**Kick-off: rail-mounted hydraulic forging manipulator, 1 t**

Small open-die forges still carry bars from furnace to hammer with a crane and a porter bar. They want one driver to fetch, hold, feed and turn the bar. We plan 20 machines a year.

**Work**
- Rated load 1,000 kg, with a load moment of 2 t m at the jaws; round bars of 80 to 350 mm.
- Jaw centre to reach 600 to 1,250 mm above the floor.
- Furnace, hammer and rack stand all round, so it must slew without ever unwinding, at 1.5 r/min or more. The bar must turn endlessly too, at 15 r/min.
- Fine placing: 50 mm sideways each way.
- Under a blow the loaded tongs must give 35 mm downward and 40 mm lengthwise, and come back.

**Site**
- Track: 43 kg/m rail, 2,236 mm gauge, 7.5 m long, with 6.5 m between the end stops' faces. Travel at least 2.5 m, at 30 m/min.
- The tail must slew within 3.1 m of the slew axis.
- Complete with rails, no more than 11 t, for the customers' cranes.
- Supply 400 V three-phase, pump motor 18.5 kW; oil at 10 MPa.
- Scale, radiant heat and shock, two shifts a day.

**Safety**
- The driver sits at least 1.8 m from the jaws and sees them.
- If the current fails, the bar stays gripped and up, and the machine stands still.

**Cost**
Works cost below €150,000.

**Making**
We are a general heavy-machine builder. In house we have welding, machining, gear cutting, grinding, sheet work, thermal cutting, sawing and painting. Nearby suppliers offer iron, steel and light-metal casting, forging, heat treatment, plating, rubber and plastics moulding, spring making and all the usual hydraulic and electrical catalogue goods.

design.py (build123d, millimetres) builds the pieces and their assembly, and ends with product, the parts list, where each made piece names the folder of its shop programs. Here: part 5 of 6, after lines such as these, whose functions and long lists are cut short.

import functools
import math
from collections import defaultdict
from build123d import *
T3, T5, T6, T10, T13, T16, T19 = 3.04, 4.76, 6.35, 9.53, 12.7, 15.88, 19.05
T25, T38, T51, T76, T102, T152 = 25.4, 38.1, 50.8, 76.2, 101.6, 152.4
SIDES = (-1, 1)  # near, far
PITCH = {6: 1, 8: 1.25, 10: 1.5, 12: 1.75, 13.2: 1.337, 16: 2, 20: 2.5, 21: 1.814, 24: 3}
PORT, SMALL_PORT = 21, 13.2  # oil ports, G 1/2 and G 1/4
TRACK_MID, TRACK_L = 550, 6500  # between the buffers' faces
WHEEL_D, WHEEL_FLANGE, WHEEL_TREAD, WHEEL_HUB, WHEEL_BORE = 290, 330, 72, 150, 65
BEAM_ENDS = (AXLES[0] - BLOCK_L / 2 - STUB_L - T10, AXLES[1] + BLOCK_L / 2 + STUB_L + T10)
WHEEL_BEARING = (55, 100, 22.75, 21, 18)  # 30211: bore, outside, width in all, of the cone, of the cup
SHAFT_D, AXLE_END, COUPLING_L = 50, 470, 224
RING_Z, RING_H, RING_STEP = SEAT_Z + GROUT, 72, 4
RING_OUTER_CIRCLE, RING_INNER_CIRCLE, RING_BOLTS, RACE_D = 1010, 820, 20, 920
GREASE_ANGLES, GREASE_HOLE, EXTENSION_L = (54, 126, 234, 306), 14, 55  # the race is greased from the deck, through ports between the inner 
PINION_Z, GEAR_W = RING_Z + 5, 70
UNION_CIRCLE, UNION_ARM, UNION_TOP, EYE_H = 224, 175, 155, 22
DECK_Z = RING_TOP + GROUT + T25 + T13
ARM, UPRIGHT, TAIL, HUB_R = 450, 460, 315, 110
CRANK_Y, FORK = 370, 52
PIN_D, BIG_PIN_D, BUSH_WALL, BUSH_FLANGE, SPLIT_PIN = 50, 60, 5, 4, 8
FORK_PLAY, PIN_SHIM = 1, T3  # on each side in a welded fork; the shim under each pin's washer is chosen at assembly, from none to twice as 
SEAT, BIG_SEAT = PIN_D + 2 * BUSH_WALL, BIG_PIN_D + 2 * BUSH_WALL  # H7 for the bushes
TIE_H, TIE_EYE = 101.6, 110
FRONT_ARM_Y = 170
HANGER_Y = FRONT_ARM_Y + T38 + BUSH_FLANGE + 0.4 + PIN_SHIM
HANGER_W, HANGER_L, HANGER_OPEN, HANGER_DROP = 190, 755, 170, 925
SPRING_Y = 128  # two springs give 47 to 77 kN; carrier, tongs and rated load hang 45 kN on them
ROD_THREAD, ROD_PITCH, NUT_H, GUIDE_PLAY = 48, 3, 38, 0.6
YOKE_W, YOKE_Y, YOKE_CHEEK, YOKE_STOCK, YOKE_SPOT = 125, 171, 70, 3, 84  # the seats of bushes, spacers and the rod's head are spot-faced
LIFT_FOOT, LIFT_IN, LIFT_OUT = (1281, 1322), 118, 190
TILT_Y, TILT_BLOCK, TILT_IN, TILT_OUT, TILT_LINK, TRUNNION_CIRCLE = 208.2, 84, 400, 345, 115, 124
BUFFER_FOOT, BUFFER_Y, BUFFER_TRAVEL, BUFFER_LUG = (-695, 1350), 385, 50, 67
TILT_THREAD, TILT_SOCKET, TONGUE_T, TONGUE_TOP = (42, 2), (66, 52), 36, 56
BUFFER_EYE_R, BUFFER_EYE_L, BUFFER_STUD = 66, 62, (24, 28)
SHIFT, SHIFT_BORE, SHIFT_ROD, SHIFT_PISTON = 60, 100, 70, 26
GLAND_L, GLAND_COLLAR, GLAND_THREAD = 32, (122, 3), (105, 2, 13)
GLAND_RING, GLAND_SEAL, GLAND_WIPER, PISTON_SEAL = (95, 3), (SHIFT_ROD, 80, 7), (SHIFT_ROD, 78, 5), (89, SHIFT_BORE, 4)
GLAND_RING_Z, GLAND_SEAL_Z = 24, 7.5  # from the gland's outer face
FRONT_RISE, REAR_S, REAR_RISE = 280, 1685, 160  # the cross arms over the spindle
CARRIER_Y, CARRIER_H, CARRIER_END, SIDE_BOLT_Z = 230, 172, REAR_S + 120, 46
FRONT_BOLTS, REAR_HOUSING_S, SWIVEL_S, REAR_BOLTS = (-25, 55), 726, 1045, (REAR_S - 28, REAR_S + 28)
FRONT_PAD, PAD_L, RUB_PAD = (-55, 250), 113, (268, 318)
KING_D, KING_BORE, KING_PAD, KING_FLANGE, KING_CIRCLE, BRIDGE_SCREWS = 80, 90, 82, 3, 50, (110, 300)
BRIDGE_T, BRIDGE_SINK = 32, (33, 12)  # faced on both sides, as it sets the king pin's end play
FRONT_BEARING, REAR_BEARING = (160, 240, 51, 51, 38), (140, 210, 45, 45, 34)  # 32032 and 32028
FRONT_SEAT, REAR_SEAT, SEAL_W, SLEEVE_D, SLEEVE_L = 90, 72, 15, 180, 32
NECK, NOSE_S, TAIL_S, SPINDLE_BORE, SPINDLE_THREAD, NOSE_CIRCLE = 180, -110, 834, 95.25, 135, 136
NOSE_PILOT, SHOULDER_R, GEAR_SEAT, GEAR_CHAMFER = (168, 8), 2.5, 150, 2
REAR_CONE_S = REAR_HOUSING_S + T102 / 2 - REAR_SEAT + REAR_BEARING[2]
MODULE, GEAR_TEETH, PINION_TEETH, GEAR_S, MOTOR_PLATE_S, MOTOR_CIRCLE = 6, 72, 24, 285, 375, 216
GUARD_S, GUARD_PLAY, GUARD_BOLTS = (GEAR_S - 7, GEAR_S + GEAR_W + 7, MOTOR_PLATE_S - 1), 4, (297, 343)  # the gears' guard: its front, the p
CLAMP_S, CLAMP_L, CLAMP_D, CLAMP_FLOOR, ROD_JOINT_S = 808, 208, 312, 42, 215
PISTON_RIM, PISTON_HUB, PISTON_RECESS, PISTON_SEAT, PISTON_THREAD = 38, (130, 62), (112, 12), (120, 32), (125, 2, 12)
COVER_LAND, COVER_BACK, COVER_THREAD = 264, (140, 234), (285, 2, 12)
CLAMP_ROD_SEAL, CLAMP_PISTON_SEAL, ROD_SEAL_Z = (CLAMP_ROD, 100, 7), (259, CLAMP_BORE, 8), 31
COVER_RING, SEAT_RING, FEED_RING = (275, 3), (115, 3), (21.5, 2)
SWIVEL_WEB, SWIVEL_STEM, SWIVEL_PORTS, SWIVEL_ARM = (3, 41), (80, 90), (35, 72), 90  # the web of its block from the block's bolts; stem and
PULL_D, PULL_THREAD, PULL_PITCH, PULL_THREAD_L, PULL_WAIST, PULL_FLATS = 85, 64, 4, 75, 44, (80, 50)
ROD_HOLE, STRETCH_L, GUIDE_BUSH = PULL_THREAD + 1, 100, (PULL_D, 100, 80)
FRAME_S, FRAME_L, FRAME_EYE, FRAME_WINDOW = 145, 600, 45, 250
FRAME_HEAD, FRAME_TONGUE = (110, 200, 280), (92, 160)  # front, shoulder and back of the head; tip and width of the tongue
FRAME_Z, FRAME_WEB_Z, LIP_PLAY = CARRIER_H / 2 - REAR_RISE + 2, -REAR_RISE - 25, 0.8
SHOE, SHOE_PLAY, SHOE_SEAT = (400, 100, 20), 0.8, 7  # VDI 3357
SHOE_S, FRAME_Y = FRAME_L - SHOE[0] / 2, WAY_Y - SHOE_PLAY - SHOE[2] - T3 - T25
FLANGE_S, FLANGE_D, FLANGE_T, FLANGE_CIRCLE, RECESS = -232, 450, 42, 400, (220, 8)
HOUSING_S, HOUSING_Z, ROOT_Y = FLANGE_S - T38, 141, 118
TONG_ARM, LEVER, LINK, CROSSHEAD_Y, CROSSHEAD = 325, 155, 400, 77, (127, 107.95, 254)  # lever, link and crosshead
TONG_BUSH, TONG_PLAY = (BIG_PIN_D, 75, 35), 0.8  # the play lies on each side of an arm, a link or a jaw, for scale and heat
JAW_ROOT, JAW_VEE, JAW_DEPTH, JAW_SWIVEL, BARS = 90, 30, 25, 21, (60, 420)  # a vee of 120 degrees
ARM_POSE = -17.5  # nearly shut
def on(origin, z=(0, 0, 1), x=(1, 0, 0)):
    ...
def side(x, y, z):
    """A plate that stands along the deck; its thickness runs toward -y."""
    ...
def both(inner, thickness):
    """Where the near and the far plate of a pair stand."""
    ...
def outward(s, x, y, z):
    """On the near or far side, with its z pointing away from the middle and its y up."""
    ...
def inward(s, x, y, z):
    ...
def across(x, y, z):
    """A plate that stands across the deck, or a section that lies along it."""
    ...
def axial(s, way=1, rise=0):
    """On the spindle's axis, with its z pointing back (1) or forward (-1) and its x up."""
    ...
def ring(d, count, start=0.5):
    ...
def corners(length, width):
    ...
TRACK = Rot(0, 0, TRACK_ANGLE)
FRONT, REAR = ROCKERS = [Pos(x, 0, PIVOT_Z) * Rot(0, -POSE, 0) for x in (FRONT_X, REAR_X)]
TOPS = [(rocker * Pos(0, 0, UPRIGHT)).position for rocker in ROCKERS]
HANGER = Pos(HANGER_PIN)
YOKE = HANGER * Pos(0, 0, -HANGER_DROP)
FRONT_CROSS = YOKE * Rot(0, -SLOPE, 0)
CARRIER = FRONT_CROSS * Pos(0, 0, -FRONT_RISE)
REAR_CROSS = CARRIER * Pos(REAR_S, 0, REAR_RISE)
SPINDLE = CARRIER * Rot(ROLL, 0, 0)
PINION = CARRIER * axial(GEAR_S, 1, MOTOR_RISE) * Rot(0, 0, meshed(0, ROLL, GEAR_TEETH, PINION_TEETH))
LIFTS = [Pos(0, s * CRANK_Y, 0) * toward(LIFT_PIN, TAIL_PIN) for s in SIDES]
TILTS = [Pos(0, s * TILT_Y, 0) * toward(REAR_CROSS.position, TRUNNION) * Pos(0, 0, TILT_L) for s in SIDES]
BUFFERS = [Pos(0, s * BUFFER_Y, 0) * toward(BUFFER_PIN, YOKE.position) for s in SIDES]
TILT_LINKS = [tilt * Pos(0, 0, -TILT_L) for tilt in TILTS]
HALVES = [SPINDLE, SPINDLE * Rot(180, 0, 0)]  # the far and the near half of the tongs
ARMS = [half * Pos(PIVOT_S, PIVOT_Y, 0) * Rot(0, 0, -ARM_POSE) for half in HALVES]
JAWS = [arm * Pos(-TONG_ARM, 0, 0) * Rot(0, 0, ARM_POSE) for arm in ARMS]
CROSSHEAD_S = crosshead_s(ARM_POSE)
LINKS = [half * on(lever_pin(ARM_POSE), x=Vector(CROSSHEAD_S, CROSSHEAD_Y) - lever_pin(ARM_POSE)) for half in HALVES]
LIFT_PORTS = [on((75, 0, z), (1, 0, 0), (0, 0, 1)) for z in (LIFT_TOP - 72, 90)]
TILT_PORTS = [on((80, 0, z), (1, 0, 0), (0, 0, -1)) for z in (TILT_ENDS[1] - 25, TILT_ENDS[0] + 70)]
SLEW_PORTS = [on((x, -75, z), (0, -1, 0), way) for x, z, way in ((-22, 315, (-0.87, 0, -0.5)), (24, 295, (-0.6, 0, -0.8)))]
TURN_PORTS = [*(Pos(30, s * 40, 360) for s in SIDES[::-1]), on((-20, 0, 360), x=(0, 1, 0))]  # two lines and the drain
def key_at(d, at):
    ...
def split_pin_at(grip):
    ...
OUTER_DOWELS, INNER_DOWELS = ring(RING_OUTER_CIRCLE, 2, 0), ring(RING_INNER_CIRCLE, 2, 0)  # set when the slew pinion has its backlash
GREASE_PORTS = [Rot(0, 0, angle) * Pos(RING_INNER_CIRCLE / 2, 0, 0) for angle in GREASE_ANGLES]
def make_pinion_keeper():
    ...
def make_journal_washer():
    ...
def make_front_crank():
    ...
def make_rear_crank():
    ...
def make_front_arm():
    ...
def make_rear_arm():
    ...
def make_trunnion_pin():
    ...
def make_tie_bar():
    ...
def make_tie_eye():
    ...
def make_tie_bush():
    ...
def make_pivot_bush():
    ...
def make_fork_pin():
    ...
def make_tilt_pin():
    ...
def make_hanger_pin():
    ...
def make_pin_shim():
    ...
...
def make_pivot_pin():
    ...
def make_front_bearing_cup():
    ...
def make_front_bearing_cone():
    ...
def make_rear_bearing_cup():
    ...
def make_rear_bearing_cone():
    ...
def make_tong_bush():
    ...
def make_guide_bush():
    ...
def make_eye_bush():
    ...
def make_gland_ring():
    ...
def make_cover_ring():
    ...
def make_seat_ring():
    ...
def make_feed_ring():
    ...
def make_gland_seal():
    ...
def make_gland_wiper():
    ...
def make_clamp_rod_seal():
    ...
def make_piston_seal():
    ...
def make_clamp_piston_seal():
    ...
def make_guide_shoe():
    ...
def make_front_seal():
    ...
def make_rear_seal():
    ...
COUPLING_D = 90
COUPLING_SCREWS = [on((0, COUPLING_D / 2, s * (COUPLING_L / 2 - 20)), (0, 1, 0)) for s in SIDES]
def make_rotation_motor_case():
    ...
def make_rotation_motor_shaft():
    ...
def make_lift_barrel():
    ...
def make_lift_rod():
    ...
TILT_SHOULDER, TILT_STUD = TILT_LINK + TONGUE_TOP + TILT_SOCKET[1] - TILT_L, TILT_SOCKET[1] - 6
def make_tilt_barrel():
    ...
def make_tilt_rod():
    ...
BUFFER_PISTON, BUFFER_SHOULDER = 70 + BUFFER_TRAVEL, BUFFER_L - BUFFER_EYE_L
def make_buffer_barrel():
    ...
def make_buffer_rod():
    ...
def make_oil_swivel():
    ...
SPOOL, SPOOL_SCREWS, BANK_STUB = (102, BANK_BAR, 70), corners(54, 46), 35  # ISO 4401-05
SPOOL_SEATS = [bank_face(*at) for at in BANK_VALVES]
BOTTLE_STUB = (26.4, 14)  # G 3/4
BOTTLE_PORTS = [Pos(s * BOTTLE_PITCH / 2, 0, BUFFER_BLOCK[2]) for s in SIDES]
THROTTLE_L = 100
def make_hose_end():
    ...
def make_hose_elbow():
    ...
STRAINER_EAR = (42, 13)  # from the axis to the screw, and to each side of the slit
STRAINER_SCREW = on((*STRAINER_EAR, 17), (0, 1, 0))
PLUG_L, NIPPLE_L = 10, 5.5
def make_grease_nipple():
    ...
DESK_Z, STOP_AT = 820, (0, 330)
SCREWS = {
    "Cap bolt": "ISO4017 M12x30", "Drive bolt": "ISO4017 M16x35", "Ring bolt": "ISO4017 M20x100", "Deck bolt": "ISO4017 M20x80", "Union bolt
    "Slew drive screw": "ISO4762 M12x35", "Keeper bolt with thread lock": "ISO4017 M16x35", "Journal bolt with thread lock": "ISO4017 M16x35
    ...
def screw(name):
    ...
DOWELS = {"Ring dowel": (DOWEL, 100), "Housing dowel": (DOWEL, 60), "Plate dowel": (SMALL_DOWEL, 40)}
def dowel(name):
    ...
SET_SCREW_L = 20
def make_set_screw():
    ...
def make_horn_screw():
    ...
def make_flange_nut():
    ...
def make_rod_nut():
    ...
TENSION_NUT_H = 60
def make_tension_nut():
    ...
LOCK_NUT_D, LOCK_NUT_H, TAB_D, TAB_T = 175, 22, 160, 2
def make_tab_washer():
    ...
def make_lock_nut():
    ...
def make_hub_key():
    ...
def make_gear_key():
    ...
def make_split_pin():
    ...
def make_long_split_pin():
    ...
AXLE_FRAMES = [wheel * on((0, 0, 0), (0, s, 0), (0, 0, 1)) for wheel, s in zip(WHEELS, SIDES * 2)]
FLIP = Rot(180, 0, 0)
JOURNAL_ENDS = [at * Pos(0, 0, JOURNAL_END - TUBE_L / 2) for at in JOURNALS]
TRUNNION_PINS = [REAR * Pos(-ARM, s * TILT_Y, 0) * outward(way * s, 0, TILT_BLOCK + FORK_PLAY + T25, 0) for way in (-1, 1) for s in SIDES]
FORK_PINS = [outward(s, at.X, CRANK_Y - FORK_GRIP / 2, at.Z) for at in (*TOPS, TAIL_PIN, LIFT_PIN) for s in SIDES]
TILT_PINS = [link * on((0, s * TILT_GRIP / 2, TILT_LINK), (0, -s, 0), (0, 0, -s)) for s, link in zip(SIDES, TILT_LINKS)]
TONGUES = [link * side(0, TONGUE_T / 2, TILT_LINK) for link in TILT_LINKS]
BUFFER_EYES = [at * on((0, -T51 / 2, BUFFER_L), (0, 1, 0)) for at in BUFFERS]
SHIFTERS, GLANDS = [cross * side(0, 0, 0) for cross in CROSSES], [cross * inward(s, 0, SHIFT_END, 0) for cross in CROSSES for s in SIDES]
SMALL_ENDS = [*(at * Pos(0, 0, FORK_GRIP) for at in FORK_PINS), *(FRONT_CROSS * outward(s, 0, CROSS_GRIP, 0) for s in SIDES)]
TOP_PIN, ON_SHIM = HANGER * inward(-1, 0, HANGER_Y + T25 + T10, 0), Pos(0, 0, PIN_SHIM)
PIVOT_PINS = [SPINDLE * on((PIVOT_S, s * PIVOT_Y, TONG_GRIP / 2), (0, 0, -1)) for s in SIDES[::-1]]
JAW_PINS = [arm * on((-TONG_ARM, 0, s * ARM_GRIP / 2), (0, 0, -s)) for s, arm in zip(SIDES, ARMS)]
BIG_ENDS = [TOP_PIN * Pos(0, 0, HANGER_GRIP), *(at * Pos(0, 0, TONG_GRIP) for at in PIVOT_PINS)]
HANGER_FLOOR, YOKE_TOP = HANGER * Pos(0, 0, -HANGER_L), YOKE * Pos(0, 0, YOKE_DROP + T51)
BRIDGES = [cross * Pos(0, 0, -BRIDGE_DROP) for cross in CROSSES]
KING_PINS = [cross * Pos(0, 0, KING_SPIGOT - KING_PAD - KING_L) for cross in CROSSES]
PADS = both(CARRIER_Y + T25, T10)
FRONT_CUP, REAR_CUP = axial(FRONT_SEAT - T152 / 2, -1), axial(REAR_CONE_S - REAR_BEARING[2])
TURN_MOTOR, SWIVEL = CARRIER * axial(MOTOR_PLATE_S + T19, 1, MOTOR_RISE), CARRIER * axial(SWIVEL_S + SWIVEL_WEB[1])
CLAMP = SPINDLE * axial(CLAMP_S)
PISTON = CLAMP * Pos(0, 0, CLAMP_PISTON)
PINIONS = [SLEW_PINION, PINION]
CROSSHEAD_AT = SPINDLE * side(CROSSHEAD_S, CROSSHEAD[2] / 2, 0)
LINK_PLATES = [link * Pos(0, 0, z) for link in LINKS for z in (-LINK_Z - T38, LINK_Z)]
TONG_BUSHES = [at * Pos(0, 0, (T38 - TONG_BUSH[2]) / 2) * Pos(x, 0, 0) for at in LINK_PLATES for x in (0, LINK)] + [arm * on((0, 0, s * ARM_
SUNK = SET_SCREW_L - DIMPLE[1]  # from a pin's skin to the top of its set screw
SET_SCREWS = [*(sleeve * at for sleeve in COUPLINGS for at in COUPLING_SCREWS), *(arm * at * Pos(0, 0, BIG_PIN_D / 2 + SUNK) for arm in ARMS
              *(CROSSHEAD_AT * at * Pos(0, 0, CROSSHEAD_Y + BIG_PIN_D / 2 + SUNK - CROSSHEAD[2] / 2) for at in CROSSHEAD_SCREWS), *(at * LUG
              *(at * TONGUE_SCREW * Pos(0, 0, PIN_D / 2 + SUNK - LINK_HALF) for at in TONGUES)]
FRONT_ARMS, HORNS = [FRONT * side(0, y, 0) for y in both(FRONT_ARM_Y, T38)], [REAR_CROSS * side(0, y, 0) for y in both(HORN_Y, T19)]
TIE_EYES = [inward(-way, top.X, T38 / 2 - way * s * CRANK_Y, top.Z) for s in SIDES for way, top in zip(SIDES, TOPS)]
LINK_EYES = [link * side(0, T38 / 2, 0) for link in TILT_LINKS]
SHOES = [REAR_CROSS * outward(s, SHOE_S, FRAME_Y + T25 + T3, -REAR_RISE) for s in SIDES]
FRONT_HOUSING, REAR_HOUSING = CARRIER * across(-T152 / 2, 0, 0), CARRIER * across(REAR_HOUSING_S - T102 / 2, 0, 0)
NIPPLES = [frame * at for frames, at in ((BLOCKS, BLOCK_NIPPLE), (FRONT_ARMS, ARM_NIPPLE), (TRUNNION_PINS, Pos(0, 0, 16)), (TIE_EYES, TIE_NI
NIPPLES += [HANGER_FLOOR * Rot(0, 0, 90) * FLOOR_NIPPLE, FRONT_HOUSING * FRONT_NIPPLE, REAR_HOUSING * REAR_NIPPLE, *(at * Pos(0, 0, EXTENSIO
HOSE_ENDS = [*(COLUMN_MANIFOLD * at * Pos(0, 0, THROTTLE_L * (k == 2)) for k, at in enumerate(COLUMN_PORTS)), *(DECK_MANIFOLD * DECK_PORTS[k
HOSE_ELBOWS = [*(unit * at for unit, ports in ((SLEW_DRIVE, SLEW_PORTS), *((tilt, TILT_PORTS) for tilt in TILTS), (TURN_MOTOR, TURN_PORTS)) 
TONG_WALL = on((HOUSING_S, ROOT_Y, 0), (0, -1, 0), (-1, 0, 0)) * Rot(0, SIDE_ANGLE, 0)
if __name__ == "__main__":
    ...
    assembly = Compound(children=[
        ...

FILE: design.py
        *[at * make_journal_washer() for at in JOURNAL_ENDS],  # Journal washer
        *[at * Pos(0, 0, T10) * screw("Journal bolt with thread lock") for at in JOURNAL_ENDS],  # Journal bolt with thread lock
        *[FRONT * side(0, s * CRANK_Y + y, 0) * make_front_crank() for s in SIDES for y in both(FORK / 2, T25)],  # Front crank
        *[at * make_front_arm() for at in FRONT_ARMS],  # Front arm
        *[REAR * side(0, s * CRANK_Y + y, 0) * make_rear_crank() for s in SIDES for y in both(FORK / 2, T25)],  # Rear crank
        *[REAR * side(0, s * TILT_Y + y, 0) * make_rear_arm() for s in SIDES for y in both(TILT_BLOCK + FORK_PLAY, T25)],  # Rear arm
        *[at * make_trunnion_pin() for at in TRUNNION_PINS],  # Trunnion pin
        *[pin * Pos(0, 0, 16) * at * screw("Trunnion bolt") for pin in TRUNNION_PINS for at in ring(TRUNNION_CIRCLE, 4)],  # Trunnion bolt
        *[across(TOPS[0].X + TIE_EYE, s * CRANK_Y, TOPS[0].Z) * make_tie_bar() for s in SIDES],  # Tie bar
        *[at * make_tie_eye() for at in TIE_EYES],  # Tie eye
        *[Pos(top) * Pos(0, s * CRANK_Y, 0) * inward(way, 0, T38 / 2, 0) * make_tie_bush() for s in SIDES for top in TOPS for way in SIDES],  # Tie bush
        *[at * make_lift_barrel() for at in LIFTS],  # Lift barrel
        *[at * make_lift_rod() for at in LIFTS],  # Lift rod
        *[HANGER * side(0, y, 0) * make_hanger_cheek() for y in both(HANGER_Y, T25)],  # Hanger cheek
        *[HANGER * across(x, 0, -(HANGER_L + HANGER_OPEN) / 2) * make_hanger_wall() for x in (-HANGER_W / 2, HANGER_W / 2 - T10)],  # Hanger wall
        HANGER_FLOOR * Rot(0, 0, 90) * make_hanger_floor(),  # Hanger floor-1
        HANGER_FLOOR * make_rod_bush(),  # Rod bush-1
        *[HANGER_FLOOR * Pos(0, s * SPRING_Y, T38) * make_stop_tube() for s in SIDES],  # Stop tube
        *[HANGER_FLOOR * Pos(0, s * SPRING_Y, T38) * make_hanger_spring() for s in SIDES],  # Hanger spring
        TOP_PIN * make_hanger_pin(),  # Hanger pin-1
        YOKE_TOP * make_spring_rod(),  # Spring rod-1
        YOKE_TOP * Pos(0, 0, SPRING_SEAT) * make_spring_plate(),  # Spring plate-1
        YOKE * make_yoke(),  # Yoke-1
        *[YOKE * on((0, s * YOKE_Y, 0), (0, s, 0)) * make_yoke_bush() for s in SIDES],  # Yoke bush
        SHIFTERS[0] * make_cross_pin(),  # Cross pin-1
        *[FRONT_CROSS * outward(s, 0, SPACER_Y + 0.4, 0) * make_buffer_spacer() for s in SIDES],  # Buffer spacer
        *[at * make_shift_rod() for at in SHIFTERS],  # Shift rod
        *[at * make_piston_seal() for at in SHIFTERS],  # Piston seal
        *[at * make_shift_barrel() for at in SHIFTERS],  # Shift barrel
        *[at * make_shift_gland() for at in GLANDS],  # Shift gland
        *[at * Pos(0, 0, GLAND_RING_Z) * make_gland_ring() for at in GLANDS],  # Gland ring
        *[at * Pos(0, 0, GLAND_SEAL_Z + 0.2) * make_gland_seal() for at in GLANDS],  # Gland seal
        *[at * make_gland_wiper() for at in GLANDS],  # Gland wiper
        *[at * make_buffer_barrel() for at in BUFFERS],  # Buffer barrel
        *[at * make_buffer_rod() for at in BUFFERS],  # Buffer rod
        *[at * make_buffer_eye() for at in BUFFER_EYES],  # Buffer eye
        *[at * Pos(0, 0, (T51 - EYE_W) / 2) * make_eye_bush() for at in BUFFER_EYES],  # Eye bush
        *[at * make_tilt_barrel() for at in TILTS],  # Tilt barrel
        *[at * make_tilt_rod() for at in TILTS],  # Tilt rod
        *[at * Pos(0, 0, TILT_LINK + TONGUE_TOP) * make_tilt_socket() for at in TILT_LINKS],  # Tilt socket
        *[at * make_tilt_tongue() for at in TONGUES],  # Tilt tongue
        *[link * side(0, y, 0) * make_link_inner() for link, y in zip(TILT_LINKS, both(T38 / 2, T19)[::-1])],  # Link inner
        *[at * make_link_eye() for at in LINK_EYES],  # Link eye
        *[link * side(0, y, 0) * make_link_outer() for link, y in zip(TILT_LINKS, both(T38 / 2, T19))],  # Link outer
        *[at * make_tilt_pin() for at in TILT_PINS],  # Tilt pin
        REAR_CROSS * side(0, REAR_PIN_END, 0) * make_rear_cross_pin(),  # Rear cross pin-1
        *[at * make_frame_horn() for at in HORNS],  # Frame horn
        *[at * HORN_SCREW * Pos(0, 0, PIN_D / 2 + SUNK - FRAME_EYE) * make_horn_screw() for at in HORNS],  # Horn screw
        REAR_CROSS * on((0, 0, FRAME_Z + T6), x=(0, -1, 0)) * make_frame_head(),  # Frame head-1
        *[REAR_CROSS * side(0, y, 0) * make_frame_side() for y in both(FRAME_Y, T25)],  # Frame side
        REAR_CROSS * on((0, 0, FRAME_WEB_Z - T13 / 2), x=(0, -1, 0)) * make_frame_web(),  # Frame web-1
        *[at * Pos(0, 0, -T3) * make_shoe_shim() for at in SHOES],  # Shoe shim
        *[at * make_guide_shoe() for at in SHOES],  # Guide shoe
        *[shoe * Pos(0, 0, SHOE_SEAT) * at * screw("Shoe screw") for shoe in SHOES for at in SHOE_HOLES],  # Shoe screw
        *[at * make_king_pin() for at in KING_PINS],  # King pin
        *[pin * Pos(0, 0, KING_SINK[1] - KING_HEAD) * FLIP * at * screw("King screw") for pin in KING_PINS for at in KING_HOLES],  # King screw
        *[CARRIER * side(0, y, 0) * make_carrier_side() for y in both(CARRIER_Y, T25)],  # Carrier side
        *[CARRIER * side(sum(FRONT_PAD) / 2, y, 0) * make_front_pad() for y in PADS],  # Front pad
        *[CARRIER * side(sum(RUB_PAD) / 2, y, 0) * make_rub_pad() for y in PADS],  # Rub pad
        *[CARRIER * side(REAR_HOUSING_S, y, 0) * make_housing_pad() for y in PADS],  # Housing pad
        *[CARRIER * side(SWIVEL_S, y, 0) * make_side_pad() for y in PADS],  # Side pad
        *[CARRIER * side(REAR_S, y, 0) * make_rear_pad() for y in PADS],  # Rear pad
        *[CARRIER * outward(s, x, CARRIER_Y + T25 + T10, z) * screw("Side bolt") for s in SIDES for x, z in SIDE_HOLES],  # Side bolt
        *[CARRIER * outward(s, x, CARRIER_Y + T25, z) * screw("Plate bolt") for s in SIDES for x, z in PLATE_HOLES],  # Plate bolt
        *[CARRIER * inward(s, x, CARRIER_Y + T25 + T10, z) * dowel("Housing dowel") for s in SIDES for x, z in SIDE_DOWELS],  # Housing dowel
        *[CARRIER * inward(s, x, CARRIER_Y + T25, z) * dowel("Plate dowel") for s in SIDES for x, z in PLATE_DOWELS],  # Plate dowel
        FRONT_HOUSING * make_front_housing(),  # Front housing-1
        CARRIER * across(MOTOR_PLATE_S, 0, 0) * make_motor_plate(),  # Motor plate-1
        *[CARRIER * across(s, 0, 0) * make_guard_cheek() for s in (GUARD_S[0], GUARD_S[1] - T3)],  # Guard cheek
        CARRIER * across(GUARD_S[0] + T3, 0, 0) * Rot(0, 0, 180) * make_guard_pan(),  # Guard pan-1
        CARRIER * across(GUARD_S[0], 0, 0) * make_guard_face(),  # Guard face-1
        CARRIER * across(GUARD_S[0] + T3, 0, 0) * make_guard_hood(),  # Guard hood-1
        *[CARRIER * Pos(s, y * (CARRIER_Y + T25 / 2), 0) * turn * Pos(0, 0, CARRIER_H / 2 + T3) * screw("Guard bolt") for turn in (Pos(), FLIP) for s in GUARD_BOLTS for y in SIDES],  # Guard bolt
        REAR_HOUSING * make_rear_housing(),  # Rear housing-1
        CARRIER * on((SWIVEL_S, 0, -T152 / 2), x=(0, -1, 0)) * make_swivel_block(),  # Swivel block-1
        CARRIER * across(REAR_S - T152 / 2, 0, 0) * make_rear_block(),  # Rear block-1
        *[REAR_CROSS * side((T152 + T51) / 2, FRAME_TONGUE[1] / 2 + SHIFT, FRAME_WEB_Z + s * ((T13 + T19) / 2 + LIP_PLAY)) * make_guide_lip() for s in SIDES],  # Guide lip
        *[at * make_bridge_plate() for at in BRIDGES],  # Bridge plate
        *[bridge * at * make_king_bush() for bridge in BRIDGES for at in (Pos(), Pos(0, 0, BRIDGE_T) * FLIP)],  # King bush
        *[bridge * Pos(0, 0, BRIDGE_T - BRIDGE_SINK[1]) * at * screw("Bridge screw") for bridge in BRIDGES for at in corners(*BRIDGE_SCREWS)],  # Bridge screw
        CARRIER * FRONT_CUP * make_front_bearing_cup(),  # Front bearing cup-1
        CARRIER * REAR_CUP * make_rear_bearing_cup(),  # Rear bearing cup-1
        CARRIER * axial(-T152 / 2) * make_front_seal(),  # Front seal-1
        CARRIER * axial(REAR_HOUSING_S + T102 / 2, -1) * make_rear_seal(),  # Rear seal-1
        TURN_MOTOR * make_rotation_motor_case(),  # Rotation motor case-1
        *[TURN_MOTOR * Pos(0, 0, 16) * at * screw("Rotation motor bolt") for at in ring(MOTOR_CIRCLE, 6, 0)],  # Rotation motor bolt
        SWIVEL * make_oil_swivel(),  # Oil swivel-1
        SWIVEL * Pos(0, -SWIVEL_ARM, EYE_H) * screw("Swivel screw"),  # Swivel screw-1
        PINION * make_rotation_motor_shaft(),  # Rotation motor shaft-1
        PINION * make_spindle_pinion(),  # Spindle pinion-1
        SPINDLE * axial(0) * make_spindle(),  # Spindle-1
        SPINDLE * FRONT_CUP * make_front_bearing_cone(),  # Front bearing cone-1
        SPINDLE * REAR_CUP * make_rear_bearing_cone(),  # Rear bearing cone-1
        SPINDLE * axial(GEAR_S) * make_spindle_gear(),  # Spindle gear-1
        SPINDLE * axial(0) * key_at(GEAR_SEAT, GEAR_S + GEAR_W / 2) * make_gear_key(),  # Gear key-1
        SPINDLE * axial(REAR_CONE_S) * make_seal_sleeve(),  # Seal sleeve-1
        SPINDLE * axial(REAR_CONE_S + SLEEVE_L) * make_tab_washer(),  # Tab washer-1
        SPINDLE * axial(REAR_CONE_S + SLEEVE_L + TAB_T) * make_lock_nut(),  # Lock nut-1
        CLAMP * make_clamp_barrel(),  # Clamp barrel-1
        CLAMP * Pos(0, 0, ROD_SEAL_Z + 0.2) * make_clamp_rod_seal(),  # Clamp rod seal-1
        CLAMP * make_clamp_cover(),  # Clamp cover-1
        CLAMP * Pos(0, 0, COVER_RING_Z) * make_cover_ring(),  # Cover ring-1
        SPINDLE * axial(FLANGE_S) * make_spindle_head(),  # Spindle head-1
        SPINDLE * axial(FLANGE_S + RECESS[1]) * make_guide_bush(),  # Guide bush-1
        *[SPINDLE * axial(FLANGE_S + FLANGE_T) * at * side(0, T16 / 2, 0) * make_head_rib() for at in ring(NECK, 8, 0)],  # Head rib
        *[SPINDLE * axial(FLANGE_S + RECESS[1], -1) * at * screw("Head screw") for at in ring(NOSE_CIRCLE, 8)],  # Head screw
        SPINDLE * axial(HOUSING_S) * make_tong_flange(),  # Tong flange-1
        *[half * Pos(0, 0, HOUSING_Z) * make_tong_cheek() for half in HALVES],  # Tong cheek
        *[half * TONG_WALL * make_tong_side() for half in HALVES],  # Tong side
        *[half * outward(1, HOUSING_S, -T16 / 2, HOUSING_Z + T19) * make_cheek_gusset() for half in HALVES],  # Cheek gusset

        *[half * on((HOUSING_S, ROOT_Y, T16 / 2), (0, 0, -1), (-1, 0, 0)) * make_side_gusset() for half in HALVES],  # Side gusset
        *[SPINDLE * axial(HOUSING_S, -1) * at * screw("Flange bolt") for at in ring(FLANGE_CIRCLE, 8)],  # Flange bolt
        *[SPINDLE * axial(FLANGE_S + FLANGE_T) * at * make_flange_nut() for at in ring(FLANGE_CIRCLE, 8)],  # Flange nut
        *[at * make_pivot_pin() for at in PIVOT_PINS],  # Pivot pin
        PISTON * make_clamp_piston(),  # Clamp piston-1
        PISTON * Pos(0, 0, PISTON_RIM / 2) * make_clamp_piston_seal(),  # Clamp piston seal-1
        PISTON * make_piston_rod(),  # Piston rod-1
        PISTON * Pos(0, 0, SEAT_RING_Z) * make_seat_ring(),  # Seat ring-1
        PISTON * Pos(0, 0, FEED_RING_Z) * make_feed_ring(),  # Feed ring-1
        SPINDLE * axial(0) * make_pull_rod(),  # Pull rod-1
        CROSSHEAD_AT * make_crosshead(),  # Crosshead-1
        SPINDLE * axial(CROSSHEAD_S - CROSSHEAD[0] / 2, -1) * make_tension_nut(),  # Tension nut-1
        *[half * Pos(CROSSHEAD_S, CROSSHEAD_Y, -ARM_GRIP / 2) * make_crosshead_pin() for half in HALVES],  # Crosshead pin
        *[at * make_tong_link() for at in LINK_PLATES],  # Tong link
        *[at * make_tong_bush() for at in TONG_BUSHES],  # Tong bush
        *[link * side(125, T13 / 2, 0) * make_link_web() for link in LINKS],  # Link web
        *[at * make_tong_arm() for at in ARMS],  # Tong arm
        *[arm * Pos(0, 0, z - T3) * make_thrust_washer() for arm in ARMS for z in both(ARM_GRIP / 2, T3)],  # Thrust washer
        *[arm * LEVER_EYE * Pos(0, 0, -ARM_GRIP / 2) * make_arm_pin() for arm in ARMS],  # Arm pin
        *[at * make_jaw_pin() for at in JAW_PINS],  # Jaw pin
        *[pin * Pos(0, 0, -JAW_CAP[1]) * FLIP * at * screw("Jaw pin bolt") for pin in JAW_PINS for at in JAW_CAP_BOLTS],  # Jaw pin bolt
        *[at * make_jaw() for at in JAWS],  # Jaw
        *[at * key_at(WHEEL_BORE, 0) * make_hub_key() for at in AXLE_FRAMES],  # Hub key
        *[top * at * FLIP * dowel("Ring dowel") for top, places in ((TRACK * Pos(0, 0, RING_Z + RING_H), OUTER_DOWELS), (Pos(0, 0, DECK_Z), INNER_DOWELS)) for at in places],  # Ring dowel
        *[at * Pos(0, 0, -T10) * make_pinion_keeper() for at in PINIONS],  # Pinion keeper
        *[at * Pos(0, 0, -T10) * FLIP * screw("Keeper bolt with thread lock") for at in PINIONS],  # Keeper bolt with thread lock
        *[at * make_set_screw() for at in SET_SCREWS],  # Set screw
        *[FRONT * on((-ARM, s * (FRONT_ARM_Y + T38), 0), (0, -s, 0), (-1, 0, 1)) * make_pivot_bush() for s in SIDES],  # Pivot bush
        *[at * make_link_bush() for at in LINK_EYES],  # Link bush
        YOKE_TOP * Pos(0, 0, SPRING_SEAT + T38) * make_rod_nut(),  # Rod nut-1
        *[at * make_fork_pin() for at in FORK_PINS],  # Fork pin
        *[at * make_pin_shim() for at in SMALL_ENDS],  # Pin shim
        *[at * make_wide_shim() for at in (*BIG_ENDS, *(HANGER * inward(s, 0, HANGER_Y, 0) for s in SIDES))],  # Wide shim
        *[at * ON_SHIM * make_crank_washer() for at in SMALL_ENDS[:2]],  # Crank washer
        *[at * ON_SHIM * make_pin_washer() for at in SMALL_ENDS[2:]],  # Pin washer
        *[at * on((0, PIN_D / 2, split_pin_at(0)), (0, 1, 0)) * make_split_pin() for at in SMALL_ENDS],  # Split pin
        *[at * make_wide_washer() for at in (BIG_ENDS[0] * ON_SHIM, TOP_PIN)],  # Wide washer
        *[at * ON_SHIM * make_pivot_washer() for at in BIG_ENDS[1:]],  # Pivot washer
        *[at * on((0, BIG_PIN_D / 2, split_pin_at(0)), (0, 1, 0)) * make_long_split_pin() for at in BIG_ENDS],  # Long split pin
        *[at * make_hose_end() for at in HOSE_ENDS],  # Hose end
        *[at * make_hose_elbow() for at in HOSE_ELBOWS],  # Hose elbow
        *[at * make_grease_nipple() for at in NIPPLES],  # Grease nipple
    ])

    placed, counts = {}, defaultdict(int)
    for child in assembly.children:
        counts[child.label] += 1
        placed[f"{child.label}-{counts[child.label]}"] = child

    def copies(*names):
        """All copies of each name, or those that it numbers: "Journal", "Journal-1", "Journal-3..4"."""
        found = []
        for name in names:
            label, _, numbers = name.partition("-")
            ends = [int(n) for n in numbers.split("..")] if numbers else [1, counts[label]]
            found += [f"{label}-{n}" for n in range(ends[0], ends[-1] + 1)]
        return found

    def share(k, *names, of=2):
        """The copies that belong to the k-th of several like units."""
        return [copy for name in names for all_of in [copies(name)] for copy in all_of[k * len(all_of) // of: (k + 1) * len(all_of) // of]]

    def span(first, last):
        names = list(placed)
        return names[names.index(copies(first)[0]): names.index(copies(last)[-1]) + 1]

    def xyz(point):
        return [round(v, 5) + 0 for v in (point.position if isinstance(point, Location) else Vector(point))]

    def heading(frame, way=(0, 0, 1)):
        return xyz((frame * Pos(*way)).position - frame.position)

    # Pieces

    GREEN, BLACK, GREY, BRIGHT, ZINC, CHROME = "#93ad56 paint", "#222426 paint", "#8d9396 paint", "steel", "zinc steel", "chrome"
    S235, S355, C45, ALLOY = "mild steel S235", "structural steel S355", "steel C45", "alloy steel 42CrMo4"

    def made(material, finish, names):
        return {name: {"folder": name.lower().replace(" ", "_"), "material": material, "finish": finish} for name in names.split(", ")}

    def bought(name, finish, kg, *threads, material="steel"):
        return {"bought": name, "finish": finish, "material": material, "grams": round(1000 * kg), **({"threads": list(threads)} if threads else {})}

    def thread(d, at, depth, pitch=None, male=False):
        """From the given face down."""
        return {"male": male, "d": d, "pitch": pitch or PITCH[d], "from": xyz(at), "to": xyz(at * Pos(0, 0, -depth))}

    def ports(places):
        return [thread(PORT, at, 14) for at in places]

    STUB, PINION_BOLT = thread(PORT, Pos(), 12, male=True), thread(16, FLIP, 36)
    SLEWING_RING = "slewing ring, four-point ball bearing, 920 race, 187 teeth module 6, sealed, 4 grease ports M10 x 1 in the inner ring's face"
    TRAVEL_UNIT = "hydraulic orbit motor 160 cm3 with brake valve and hollow-shaft gearbox 8:1, 1600 N m, spring brake 1600 N m, 10 MPa"
    SLEW_UNIT = "hydraulic slew drive: orbit motor 80 cm3, planetary gearbox 16:1, spring brake 2000 N m, 10 MPa, splined shaft ISO 14"
    TURN_UNIT = "hydraulic radial piston motor 800 cm3, 1150 N m at 10 MPa, splined shaft ISO 14"
    PUMP_UNIT = "motor pump set: IEC 180M motor 400 V 18.5 kW with fan cowl, vane pump 95 l/min, 10 MPa"
    UNION = "rotary union, 2 oil ways 10 MPa, with slip rings 5 x 50 A 400 V and 6 x 2 A 24 V, and rubber-bushed torque arm"
    SPHERICAL = "spherical plain bearing GE 80 ES-2RS, bore 80, outside 120, with grease groove"
    PLUGGED = "self-lubricating bush {} x {} x {}, graphite-plugged bronze CuZn25Al5, 100 MPa, 300 C"
    RESIN = "steel-filled epoxy chocking resin, poured under the {}, 130 MPa"
    LIFT_UNIT, TILT_UNIT, BUFFER_UNIT = (f"hydraulic cylinder, {form}, bore {bore} mm, rod {rod} mm, stroke {stroke:.0f} mm, 10 MPa" for form, bore, rod, stroke in (
        ("eyes, load-holding valve set to 5.8 MPa", 100, 50, LIFT_IN + LIFT_OUT), ("trunnion, load-holding valve, 42CrMo4 piston rod", 100, 50, TILT_IN + TILT_OUT), ("eyes, ports G 3/4", 80, 50, 2 * BUFFER_TRAVEL)))
    WHEEL_ROLLER, FRONT_ROLLER, REAR_ROLLER = (f"tapered roller bearing {code} J2, bore {size[0]}, outside {size[1]}, greased, with Nilos sealing disc" for code, size in ((30211, WHEEL_BEARING), (32032, FRONT_BEARING), (32028, REAR_BEARING)))
    pieces = {
        **made(S235, GREEN, "Side channel, Channel stub, Beam end, Beam cover, Beam rib, Beam guard, Cable arm, Cross beam, Stringer, Trough, Front trough, Skirt, Skirt return, "
               "Cross bar, Cross girder, Deck gusset, Upper guide, Lower guide, Guide cap, Accumulator shelf, Manifold pad, Shelf root, Shelf tie, Shelf web, Shelf plate, Tank floor, Tank side, Tank end, Tank boss, Tank baffle, Tank lid, "
               "Shelf stay, Hatch wall, Hatch ring, Hatch cover, Suction pipe, Cab step, Switch pad, Switch flag, Buffer rib, Accumulator pad, Rub pad, Housing pad, Guard cheek, Guard pan, Guard face, Guard hood, "
               "Outrigger, Cab post, Cab floor, Cab corner, Cab side, Cab front, Cab back, Cab roof, Pin washer, Crank washer, Wide washer, Pinion keeper, Front pad, Side pad, Rear pad, Buffer spacer, Stop tube"),
        **made(S355, GREEN, "Wheel block, Ring seat, Drive bracket, Deck plate, Far girder, Front girder, Rear girder, Girder bridge, Girder strap, Girder end, Ring pad, Drive boss, Drive wing, Column base, Column face, Column side, Column web, Column cap, Guide way, Lift bracket, Lift lug, Buffer bracket, Buffer lug, Rocker tube, Journal, "
               "Front crank, Rear crank, Front arm, Rear arm, Tie bar, Tie eye, Hanger cheek, Hanger wall, Hanger floor, Buffer eye, Tilt socket, Tilt tongue, Link inner, Link eye, Link outer, Frame side, Frame horn, Frame head, Frame web, Guide lip, Carrier side, "
               "Front housing, Rear housing, Motor plate, Swivel block, Rear block, Bridge plate, Spindle head, Head rib"),
        **made(S355, BLACK, "Block foot, Block body, Block rib, Journal washer, Tong flange, Tong cheek, Tong side, Cheek gusset, Side gusset, Tong link, Link web"),
        **made("cast steel", GREEN, "Yoke"),
        **made("cast steel", BLACK, "Tong arm"),
        **made(S235, "#8a4a3c paint", "Motor rail"),
        **made(S235, BRIGHT, "Cap shim, Pin shim, Wide shim, Shoe shim, Wheel spacer"),
        **made(S355, BRIGHT, "Spring plate"),
        **made(C45, GREEN, "Bearing cap, Seal cap, Shift barrel"),
        **made(C45, BRIGHT, "Column manifold, Deck manifold, Drive shaft, Seal sleeve"),
        **made(C45, BLACK, "Crosshead"),
        **made(ALLOY, BLACK, "Jaw, Jaw pin, Clamp barrel, Clamp cover"),
        **made(ALLOY, CHROME, "Shift rod, Piston rod"),
        **made(ALLOY, BRIGHT, "Wheel, Floating wheel, Idle axle, Drive axle, Slew pinion, Spindle pinion, Spindle gear, Spindle, Spring rod, Clamp piston, Pull rod, King pin, Arm pin, Crosshead pin, Pivot pin, Rear cross pin"),
        **made(ALLOY, GREEN, "Fork pin, Buffer pin, Tilt pin, Hanger pin, Trunnion pin, Cross pin"),
        **made("phosphor bronze", "bronze", "Tie bush, Pivot bush, Rod bush, Link bush, Yoke bush, King bush, Thrust washer"),
        **made("phosphor bronze", GREEN, "Shift gland"),
        **made("spring steel", BLACK, "Hanger spring"),
        "Pivot washer": made(S235, BLACK, "Wide washer")["Wide washer"],
        **{name: {"bought": size} for name, size in SCREWS.items()},
        **{name: {"bought": SCREWS[name], "finish": GREEN} for name in ("Cap bolt", "Slew drive screw", "Trunnion bolt", "Side bolt", "Plate bolt", "Hatch bolt", "Bridge screw")},  # painted over after fitting
        **{name: {"bought": f"ISO2338 {d}x{length}", "finish": GREEN} for name, (d, length) in DOWELS.items()},
        "Set screw": {"bought": f"ISO4026 M12x{SET_SCREW_L}"},
        "Horn screw": {"bought": f"ISO4026 M10x{SET_SCREW_L}"},
        "Jaw pin bolt": {"bought": SCREWS["Jaw pin bolt"], "finish": BLACK},
        **{name: {"bought": "ORING {}x{}".format(*size), "material": "rubber NBR"} for name, size in (("Gland ring", GLAND_RING), ("Cover ring", COVER_RING), ("Seat ring", SEAT_RING), ("Feed ring", FEED_RING))},
        **{name: {**bought("hydraulic rod seal {} x {} x {}, polyurethane u-cup, 400 bar".format(*size), "black rubber", kg, material="TPU"), "flexible": True} for name, size, kg in (("Gland seal", GLAND_SEAL, 0.008), ("Clamp rod seal", CLAMP_ROD_SEAL, 0.01))},
        **{name: {**bought("hydraulic piston seal {1} x {0} x {2}, polyurethane, double-acting, 250 bar".format(*size), "black rubber", kg, material="TPU"), "flexible": True} for name, size, kg in (("Piston seal", PISTON_SEAL, 0.008), ("Clamp piston seal", CLAMP_PISTON_SEAL, 0.085))},
        "Gland wiper": bought("hydraulic rod wiper seal {} x {} x {}, metal-cased".format(*GLAND_WIPER), "black rubber", 0.01, material="rubber NBR"),
        "Flange nut": {"bought": "ISO4032 M24", "finish": GREEN},
        "Buffer nut": {"bought": "ISO4032 M24"},
        "Floor nut": {"bought": "ISO7040 M10"},
        "Flag nut": {"bought": "ISO7040 M10"},
        "Nipple extension": bought(f"grease nipple extension M10 x 1 to M6, {EXTENSION_L} long", ZINC, 0.05, thread(10, Pos(), 8, 1, True), thread(6, Pos(0, 0, EXTENSION_L), 8)),
        "Grease nipple": bought("grease nipple M6, DIN 71412 A, straight", ZINC, 0.003, thread(6, Pos(), NIPPLE_L, male=True)),
        "Taper plug": bought("taper screw plug DIN906 R1/2, steel, hexagon socket 10", ZINC, 0.02, thread(PORT, Pos(), PLUG_L, male=True)),
        "Cab grommet": {**bought("rubber grommet for a 22 mm hole, 15 mm inside, 3 mm panel", "black rubber", 0.002, material="rubber"), "flexible": True},
        "Suction strainer": bought("suction strainer 160 l/min, 125 um, with clamping collar for 2 inch tube", ZINC, 0.9, thread(8, STRAINER_SCREW * Pos(0, 0, -STRAINER_EAR[1] - 1.5), STRAINER_EAR[1] - 1.5)),
        "Hatch gasket": bought("flat gasket 380 x 300 x 3, 12 holes", "black rubber", 0.15, material="rubber NBR"),
        "Seat grout": bought(RESIN.format("outer ring"), GREY, 2.8, material="epoxy resin"),
        "Pad grout": bought(RESIN.format("ring pad"), GREY, 1.9, material="epoxy resin"),
        "Limit switch": bought("limit switch with spring rod feeler and foot, 2 NC, 24 V 6 A, IP67", BLACK, 0.6, material="zinc"),
        "Travel switch": bought("inductive limit switch 40 x 40 with foot, range 20 mm, NC, 24 V 0.2 A, IP67", BLACK, 0.3, material="zinc"),
        "Grab handle": bought("weld-on grab handle, 20 round, 500 long", GREEN, 1.5),
        "Coupling": bought("curved-tooth gear coupling, double engagement, bores 50, 2800 N m, 2.5 mm offset", GREEN, 15, *(thread(12, at, (COUPLING_D - SHAFT_D) / 2) for at in COUPLING_SCREWS)),
        "Tong bush": bought(PLUGGED.format(*TONG_BUSH), "bronze", 0.42, material="bronze"),
        "Guide bush": bought(PLUGGED.format(*GUIDE_BUSH), "bronze", 1.3, material="bronze"),
        "Eye bush": bought(PLUGGED.format(PIN_D, SEAT, EYE_W), "bronze", 0.33, material="bronze"),
        "Rocker bearing outer": bought(SPHERICAL, BRIGHT, 1.1),
        "Rocker bearing inner": bought(SPHERICAL, BRIGHT, 1.2),
        "Guide shoe": bought("self-lubricating wear plate VDI 3357, {} x {} x {}, steel with a sintered sliding layer".format(*SHOE), "blackened steel", 6),
        "Tension nut": bought("multi-jackbolt tension nut M64 x 4, set to 550 kN", BLACK, 2.8, thread(PULL_THREAD, FLIP, TENSION_NUT_H, PULL_PITCH)),
        "Line throttle": bought("in-line throttle valve G 1/2, 60 l/min, 25 MPa", BLACK, 1.2, STUB, *ports([Pos(0, 0, THROTTLE_L)])),
        "Cable cleat": bought("weld-on cable cleat for 26 mm cable", ZINC, 0.3),
        "Rod nut": bought("hexagon nut M48 x 3, class 10, prevailing torque", ZINC, 0.95, thread(ROD_THREAD, FLIP, NUT_H, ROD_PITCH)),
        "Lock nut": bought("bearing lock nut KM27, M135 x 2", BRIGHT, 1.55, thread(SPINDLE_THREAD, FLIP, LOCK_NUT_H, 2)),  # it sets the bearings' play, and is not drawn tight
        "Tab washer": bought("tab lock washer MB27, DIN 5406", BRIGHT, 0.14),
        "Shaft key": bought("parallel key DIN 6885 A 14 x 9 x 100", BRIGHT, 0.096),
        "Hub key": bought("parallel key DIN 6885 A 18 x 11 x 125", BRIGHT, 0.19),
        "Gear key": bought("parallel key DIN 6885 A 36 x 20 x 63", BRIGHT, 0.31),
        "Split pin": {**bought("opened split pin ISO1234 8 x 71, in 50 mm pin, zinc-plated steel", ZINC, 0.03), "set": True},
        "Long split pin": {**bought("opened split pin ISO1234 8 x 80, in 60 mm pin, zinc-plated steel", ZINC, 0.034), "set": True},
        "Rail": bought("rail 43 kg/m, 7.5 m", "#6d6a5c paint", 322),
        "Rail buffer": bought("bolt-on rail end stop with cellular polyurethane buffer 125 x 125, 2.5 kJ", BLACK, 40),
        "Wheel bearing cup": bought(WHEEL_ROLLER, BRIGHT, 0.24),
        "Wheel bearing cone": bought(WHEEL_ROLLER, BRIGHT, 0.47),
        "Front bearing cup": bought(FRONT_ROLLER, BRIGHT, 2.5),
        "Front bearing cone": bought(FRONT_ROLLER, BRIGHT, 5.3),
        "Rear bearing cup": bought(REAR_ROLLER, BRIGHT, 1.7),
        "Rear bearing cone": bought(REAR_ROLLER, BRIGHT, 3.55),
        "Axle seal": bought("shaft seal 50 x 72 x 8", "black rubber", 0.03, material="rubber NBR"),
        "Front seal": bought("shaft seal 180 x 240 x 15", "black rubber", 0.4, material="rubber FKM"),
        "Rear seal": bought("shaft seal 180 x 210 x 15", "black rubber", 0.24, material="rubber FKM"),
        "Slewing ring outer": bought(SLEWING_RING, BRIGHT, 160),
        "Slewing ring inner": bought(SLEWING_RING, BRIGHT, 115, *(thread(20, Pos(0, 0, RING_H + RING_STEP) * at, 45) for at in ring(RING_INNER_CIRCLE, RING_BOLTS)), *(thread(10, Pos(0, 0, RING_H + RING_STEP) * at, 12, 1) for at in GREASE_PORTS)),
        "Travel drive case": bought(TRAVEL_UNIT, GREEN, 64),
        "Travel drive output": bought(TRAVEL_UNIT, BRIGHT, 12),
        "Slew drive case": bought(SLEW_UNIT, GREEN, 38, *ports(SLEW_PORTS)),
        "Slew drive shaft": bought(SLEW_UNIT, BRIGHT, 12, PINION_BOLT),
        "Rotation motor case": bought(TURN_UNIT, GREEN, 62, *ports(TURN_PORTS)),
        "Rotation motor shaft": bought(TURN_UNIT, BRIGHT, 22, PINION_BOLT),
        "Lift barrel": bought(LIFT_UNIT, GREEN, 36, *ports(LIFT_PORTS)),
        "Lift rod": bought(LIFT_UNIT, CHROME, 13),
        "Tilt barrel": bought(TILT_UNIT, GREEN, 60, *ports(TILT_PORTS)),
        "Tilt rod": bought(TILT_UNIT, CHROME, 18, thread(TILT_THREAD[0], Pos(0, 0, TILT_SHOULDER), TILT_STUD, TILT_THREAD[1], True)),
        "Buffer barrel": bought(BUFFER_UNIT, GREEN, 9),
        "Buffer rod": bought(BUFFER_UNIT, CHROME, 5, thread(BUFFER_STUD[0], Pos(0, 0, BUFFER_SHOULDER) * FLIP, BUFFER_STUD[1], male=True)),
        "Oil swivel": bought("oil swivel, 2 ways 10 MPa, with pilot check valve 7 : 1 and rubber-bushed torque arm", BLACK, 5),
        "Union stem": bought(UNION, BRIGHT, 26),
        "Union sleeve": bought(UNION, GREEN, 16),
        "Pump motor": bought(PUMP_UNIT, GREY, 168),
        "Motor cowl": bought(PUMP_UNIT, "#a9b4b2 paint", 4),
        "Vane pump": bought(PUMP_UNIT, GREY, 52),
        "Valve bank": bought("valve manifold, 3 bars of 3 stations ISO 4401-05 with check valves and port reliefs; end blocks with relief valve 10 MPa, lift relief valve 4.8 MPa, reducing valve 2.5 MPa, unloading valve and gauge", "#4a4c48 paint", 85,
                             *(thread(6, seat * at, 13) for seat in SPOOL_SEATS for at in SPOOL_SCREWS)),
        "Spool valve": bought("proportional spool valve 4/3 ISO 4401-05, 2 solenoids 24 V 30 W with ramp amplifier plugs, on O-rings", "#2f4f4b paint", 5),
        "Return filter": bought("tank-top return filter 160 l/min, 20 um, with indicator", GREY, 6, material="aluminium"),
        "Oil cooler": bought("air oil cooler 100 l/min with guarded fan 400 V 120 W", BLACK, 12, material="aluminium"),
        "Filler breather": bought("filler breather with dipstick, G 1/2", ZINC, 0.9, thread(PORT, Pos(), 11, male=True)),
        "Accumulator": bought("hydraulic diaphragm accumulator 2 l, 21 MPa, with foot", "#4a4c48 paint", 9),
        "Buffer accumulator": bought("hydraulic bladder accumulator 1 l, 21 MPa, G 3/4, 240 l/min", GREEN, 5, thread(BOTTLE_STUB[0], Pos(), BOTTLE_STUB[1], PITCH[PORT], True)),
        "Accumulator block": bought("accumulator safety block, 2 ways DN20, G 3/4, with fill ports, drain valves and relief valves 10 MPa", GREEN, 7, *(thread(BOTTLE_STUB[0], at, BOTTLE_STUB[1] + 2, PITCH[PORT]) for at in BOTTLE_PORTS)),
        "Brake valve": bought("double cross-port relief valve 60 l/min, set to 12 MPa, surface-mounted on O-rings", BLACK, 5),
        "Relief valve": bought("cross-port relief valve 30 l/min, set to 12 MPa, cover type on O-rings", BLACK, 1.4),
        "Solenoid valve": bought("solenoid bypass valve 2/2 with throttle, normally shut, 24 V 30 W, surface-mounted on O-rings", BLACK, 5.5),
        "Test point": bought("screw-in test and bleed block G 1/2, 25 MPa", BLACK, 1.3, STUB),
        "Hose end": bought("hose end DN12 with adapter G 1/2", ZINC, 0.25, STUB),
        "Hose elbow": bought("hose elbow DN12 with swivel nut and adapter G 1/2", ZINC, 0.32, STUB),
        "Hose clamp": bought("hose clamp DIN 3015, 22, on weld plate", ZINC, 0.2),
        "Seat": bought("driver's seat on pedestal", "black plastic", 24),
        "Lever console": bought("console with 9 proportional levers and a creep switch, 24 V", GREY, 30, thread(22, Pos(*STOP_AT, DESK_Z), 20, 1.5)),
        "Emergency stop": bought("emergency stop button 22 mm, 2 NC, 24 V 6 A", "#c0281e plastic", 0.06, thread(22, Pos(), 20, 1.5, True), material="PA6"),
        "Control cabinet": bought("motor control cabinet 400 V 50 A: isolator, fuses, contactor, overload and safety relay, 24 V 10 A supply, earth bar", "#b4b6b0 paint", 70),
    }

    pieces["Spring rod"]["threads"] = [thread(ROD_THREAD, Pos(0, 0, sum(SPRING_THREAD)), SPRING_THREAD[1] - 6, ROD_PITCH, True)]
    pieces["Pull rod"]["threads"] = [thread(PULL_THREAD, on((0, 0, at + way * (free + PULL_THREAD_L)), (0, 0, way)), PULL_THREAD_L, PULL_PITCH, True) for at, free, way in PULL_ENDS]
    pieces["Shift barrel"]["threads"] = [thread(GLAND_THREAD[0], on((0, 0, s * BARREL_END), (0, 0, s)), GLAND_THREAD[2], GLAND_THREAD[1]) for s in SIDES]
    pieces["Shift gland"]["threads"] = [thread(GLAND_THREAD[0], Pos(0, 0, GLAND_COLLAR[1] + GLAND_THREAD[2]), GLAND_THREAD[2] - 3, GLAND_THREAD[1], True)]
    pieces["Clamp barrel"]["threads"] = [thread(SPINDLE_THREAD, FLIP, SOCKET_THREAD_L, 2), thread(COVER_THREAD[0], Pos(0, 0, CLAMP_L), COVER_THREAD[2], COVER_THREAD[1])]
    pieces["Clamp cover"]["threads"] = [thread(COVER_THREAD[0], Pos(0, 0, CLAMP_L - 3), COVER_THREAD[2] - 3, COVER_THREAD[1], True)]
    pieces["Clamp piston"]["threads"] = [thread(PISTON_THREAD[0], Pos(0, 0, PISTON_HUB[1]), PISTON_THREAD[2], PISTON_THREAD[1])]
    pieces["Piston rod"]["threads"] = [thread(PISTON_THREAD[0], Pos(0, 0, PISTON_HUB[1]), PISTON_THREAD[2], PISTON_THREAD[1], True), thread(PULL_THREAD, Pos(0, 0, ROD_NOSE + STRETCH_L) * FLIP, PULL_THREAD_L + 2, PULL_PITCH)]

    # Bodies and what holds them together

    HANDS, TONG_HANDS = list(enumerate(("near", "far"))), list(enumerate(("far", "near")))
    SHIFTER = ("Shift barrel", "Shift gland", "Gland ring", "Gland seal", "Gland wiper", "King pin", "King screw")
    bodies = {
        "track": span("Rail", "Flag nut"),
        "carriage": span("Side channel", "Union bolt") + copies("Ring dowel-1..2"),
        **{f"{hand} wheel": copies(("Wheel-1", "Floating wheel-1")[k], *(f"{name}-{k + 1}" for name in ("Wheel spacer", "Idle axle", "Hub key", "Wheel bearing cone")), f"Wheel bearing cone-{k + 5}") for k, hand in HANDS},
        "drive axle": copies("Wheel-2", "Floating wheel-2", "Wheel spacer-3..4", "Drive axle", "Hub key-3..4", "Wheel bearing cone-3..4", "Wheel bearing cone-7..8", "Set screw-1..4") + span("Drive shaft", "Travel drive output"),
        "deck": span("Deck plate", "Block bolt") + copies("Fork pin-7..8", "Pin shim-7..8", "Pin washer-5..6", "Split pin-7..8", "Set screw-11..14", "Ring dowel-3..4", "Hose end-1..7", "Hose end-12", "Hose elbow-1..2", "Hose elbow-10", "Grease nipple-1..4", "Grease nipple-24..27"),
        "slew pinion": copies("Slew drive shaft", "Slew pinion", "Pinion keeper-1", "Keeper bolt with thread lock-1"),
        "front rocker": share(0, "Rocker tube", "Journal", "Rocker bearing inner", "Journal washer", "Journal bolt with thread lock") + copies("Front crank", "Front arm", "Pivot bush-1..2", "Fork pin-1..2", "Pin shim-1..2", "Crank washer", "Split pin-1..2", "Grease nipple-5..6"),
        "rear rocker": share(1, "Rocker tube", "Journal", "Rocker bearing inner", "Journal washer", "Journal bolt with thread lock") + span("Rear crank", "Trunnion bolt") + copies("Fork pin-3..6", "Pin shim-3..6", "Pin washer-1..4", "Split pin-3..6", "Grease nipple-7..10"),
        **{f"{hand} tie": share(k, "Tie bar", "Tie eye", "Tie bush", "Grease nipple-11..14") for k, hand in HANDS},
        **{f"{hand} lift barrel": share(k, "Lift barrel", "Hose end-8..11") for k, hand in HANDS},
        **{f"{hand} lift rod": share(k, "Lift rod") for k, hand in HANDS},
        "hanger": span("Hanger cheek", "Hanger pin") + copies("Wide shim-1", "Wide shim-4..5", "Wide washer", "Long split pin-1", "Grease nipple-21"),
        "yoke": span("Spring rod", "Yoke bush") + copies("Rod nut-1", "Grease nipple-15..16"),
        "front cross arm": copies("Cross pin", "Shift rod-1", "Piston seal-1", "Buffer spacer", "Pin shim-9..10", "Pin washer-7..8", "Split pin-9..10"),
        "front shifter": share(0, *SHIFTER),
        "carrier": span("Carrier side", "Swivel screw") + copies("Hose elbow-7..9", "Grease nipple-19..20", "Grease nipple-22..23"),
        **{f"{hand} buffer barrel": share(k, "Buffer barrel") for k, hand in HANDS},
        **{f"{hand} buffer rod": share(k, "Buffer rod", "Buffer eye", "Eye bush") for k, hand in HANDS},
        **{f"{hand} tilt barrel": share(k, "Tilt barrel", "Hose elbow-3..6") for k, hand in HANDS},
        **{f"{hand} tilt rod": share(k, "Tilt rod", "Tilt socket", "Tilt tongue", "Link inner", "Link eye", "Link outer", "Tilt pin", "Link bush", "Set screw-15..16", "Grease nipple-17..18") for k, hand in HANDS},
        "rear cross arm": span("Rear cross pin", "Shoe screw") + copies("Shift rod-2", "Piston seal-2"),
        "rear shifter": share(1, *SHIFTER),
        "rotation pinion": copies("Rotation motor shaft", "Spindle pinion", "Pinion keeper-2", "Keeper bolt with thread lock-2"),
        "spindle": span("Spindle", "Pivot pin") + copies("Wide shim-2..3", "Pivot washer", "Long split pin-2..3"),
        "pull rod": span("Clamp piston", "Crosshead pin") + copies("Set screw-9..10"),
        **{f"{hand} links": share(k, "Tong link", "Tong bush-1..8", "Link web") for k, hand in TONG_HANDS},
        **{f"{hand} arm": share(k, "Tong arm", "Thrust washer", "Arm pin", "Jaw pin", "Jaw pin bolt", "Tong bush-9..12", "Set screw-5..8") for k, hand in TONG_HANDS},
        **{f"{hand} jaw": share(k, "Jaw") for k, hand in TONG_HANDS},
    }
    body_of = {copy: body for body, members in bodies.items() for copy in members}

    @functools.cache
    def extent(copy):
        box = placed[copy].bounding_box(optimal=False)
        return list(zip(box.min, box.max))

    def touch(a, b):
        close = body_of[a] == body_of[b] and all(low < far + 0.5 and near < high + 0.5 for (low, high), (near, far) in zip(extent(a), extent(b)))
        return close and placed[a].distance_to(placed[b]) < 0.3

    def joined(how, partners):
        """Each copy of a piece with every copy of its partners that it touches."""
        return [[a, b, how] for name, others in partners.items() for a in copies(name) for b in copies(*others.split(", ")) if touch(a, b)]

    FIRST_FACES, LAST_FACES = copies("Column face")[::2], copies("Column face")[1::2]  # the last shuts its column when the webs are welded in
    joins = [
        *joined("weld", {
            "Wheel block": "Side channel, Channel stub", "Beam end": "Channel stub", "Beam cover": "Side channel, Channel stub, Wheel block", "Beam rib": "Side channel", "Cross beam": "Side channel, Beam rib, Wheel block, Stringer, Ring seat, Drive bracket",
            "Buffer rib": "Beam end, Channel stub", "Switch pad": "Side channel", "Girder strap": "Front girder, Rear girder, Girder bridge, Column base", "Column web": ", ".join(["Column base", "Column side", *FIRST_FACES]),
            "Ring seat": "Stringer", "Beam guard": "Beam cover", "Cable arm": "Beam cover, Cable cleat",
            "Deck plate": "Ring pad, Trough, Front trough, Skirt, Skirt return, Far girder, Front girder, Rear girder, Girder bridge, Cross bar, Cross girder, Drive boss, Drive wing, Shelf root, Shelf stay", "Skirt": "Skirt return",
            "Girder end": "Far girder, Front girder, Rear girder, Girder bridge, Drive wing", "Cross bar": "Far girder, Front girder", "Cross girder": "Far girder, Rear girder", "Deck gusset": "Far girder, Front girder, Rear girder", "Drive boss": "Drive wing",

            "Column base": "Far girder, Front girder, Rear girder, Column face, Column side", "Column cap": "Column face, Column side", "Column side": "Column face, Lift bracket, Accumulator shelf, Hose clamp-3..4",
            "Column face": "Buffer bracket, Upper guide, Lower guide, Manifold pad, Accumulator pad, Hose clamp-1..2", "Lift bracket": "Lift lug", "Buffer bracket": "Buffer lug", "Upper guide": "Guide cap", "Guide way": "Upper guide, Lower guide, Guide cap",
            "Shelf root": "Far girder, Rear girder", "Shelf web": "Shelf root, Shelf tie, Shelf plate", "Shelf plate": "Shelf tie, Tank floor", "Tank floor": "Tank side, Tank end, Tank baffle",
            "Shelf stay": "Shelf root, Far girder, Rear girder", "Hatch wall": "Tank floor, Tank end, Tank baffle, Tank lid, Hatch ring", "Suction pipe": "Tank lid", "Cab step": "Cab floor", "Grab handle": "Cab back",
            "Tank side": "Tank end, Tank baffle", "Tank lid": "Tank side, Tank end", "Tank boss": "Tank end", "Outrigger": "Far girder, Cab floor", "Cab post": "Front trough, Cab floor", "Cab floor": "Cab corner, Cab side, Cab front, Cab back",
            "Cab corner": "Cab side, Cab front, Cab back", "Cab roof": "Cab side, Cab front, Cab back", "Block foot": "Block body, Block rib", "Block body": "Block rib",
            "Rocker tube": "Journal, Front crank, Front arm, Rear crank, Rear arm", "Tie bar": "Tie eye", "Hanger cheek": "Hanger wall, Hanger floor", "Hanger floor": "Hanger wall, Stop tube", "Tilt socket": "Tilt tongue",
            "Link eye": "Link inner, Link outer", "Frame side": "Frame head, Frame web", "Frame head": "Frame horn", "Rear block": "Guide lip", "Carrier side": "Front pad, Rub pad, Housing pad, Side pad, Rear pad", "Spindle head": "Head rib", "Tong flange": "Tong cheek, Tong side, Cheek gusset, Side gusset",
            "Tong cheek": "Tong side, Cheek gusset", "Tong side": "Side gusset", "Tong link": "Link web", "Guard pan": "Guard cheek", "Guard hood": "Guard face"}),
        *joined("press", {
            "Wheel": "Idle axle, Drive axle", "Floating wheel": "Idle axle, Drive axle", "Wheel bearing cone": "Idle axle, Drive axle", "Axle seal": "Seal cap", "Gland wiper": "Shift gland", "Rocker bearing outer": "Block body", "Rocker bearing inner": "Journal", "Tie bush": "Tie eye", "Pivot bush": "Front arm", "Yoke bush": "Yoke", "Eye bush": "Buffer eye",
            "Link bush": "Link eye", "Rod bush": "Hanger floor", "Spring rod": "Yoke", "Guide bush": "Spindle head", "King bush": "Bridge plate", "Tong bush": "Tong link, Tong arm", "Front housing": "Front bearing cup, Front seal", "Rear housing": "Rear bearing cup, Rear seal",
            "Spindle": "Front bearing cone, Spindle gear", "Ring dowel": "Slewing ring outer, Slewing ring inner", "Housing dowel": "Front housing, Rear housing", "Plate dowel": "Motor plate"}),
        *joined("clamp", {"Suction strainer": "Suction pipe"}),
    ]

    # Axes

    UP, DOWN, AFT, FORE, FAR, NEAR = [0, 0, 1], [0, 0, -1], [1, 0, 0], [-1, 0, 0], [0, 1, 0], [0, -1, 0]
    ALONG, ACROSS, BORE_AXIS, KING_AXIS, TONG_AXIS = heading(TRACK, AFT), heading(TRACK, FAR), heading(CARRIER, AFT), heading(CARRIER), heading(SPINDLE)
    TRAVEL = [round(TRACK_MID + s * TRACK_L / 2 - end, 2) for s, end in zip(SIDES, BEAM_ENDS)]
    JAW_RANGE = [s * JAW_SWIVEL - ARM_POSE for s in SIDES]
    SEATED = {"springing": 0}  # nothing has to move first: up to the rated load the springs hold the yoke on its stop

    def joint(kind, name, base, moves, at, axis, limits=None, **more):
        return {"name": name, "type": kind, "on": base, "moves": moves, "at": xyz(at), "axis": axis, **({"range": list(limits)} if limits else {}), **more}
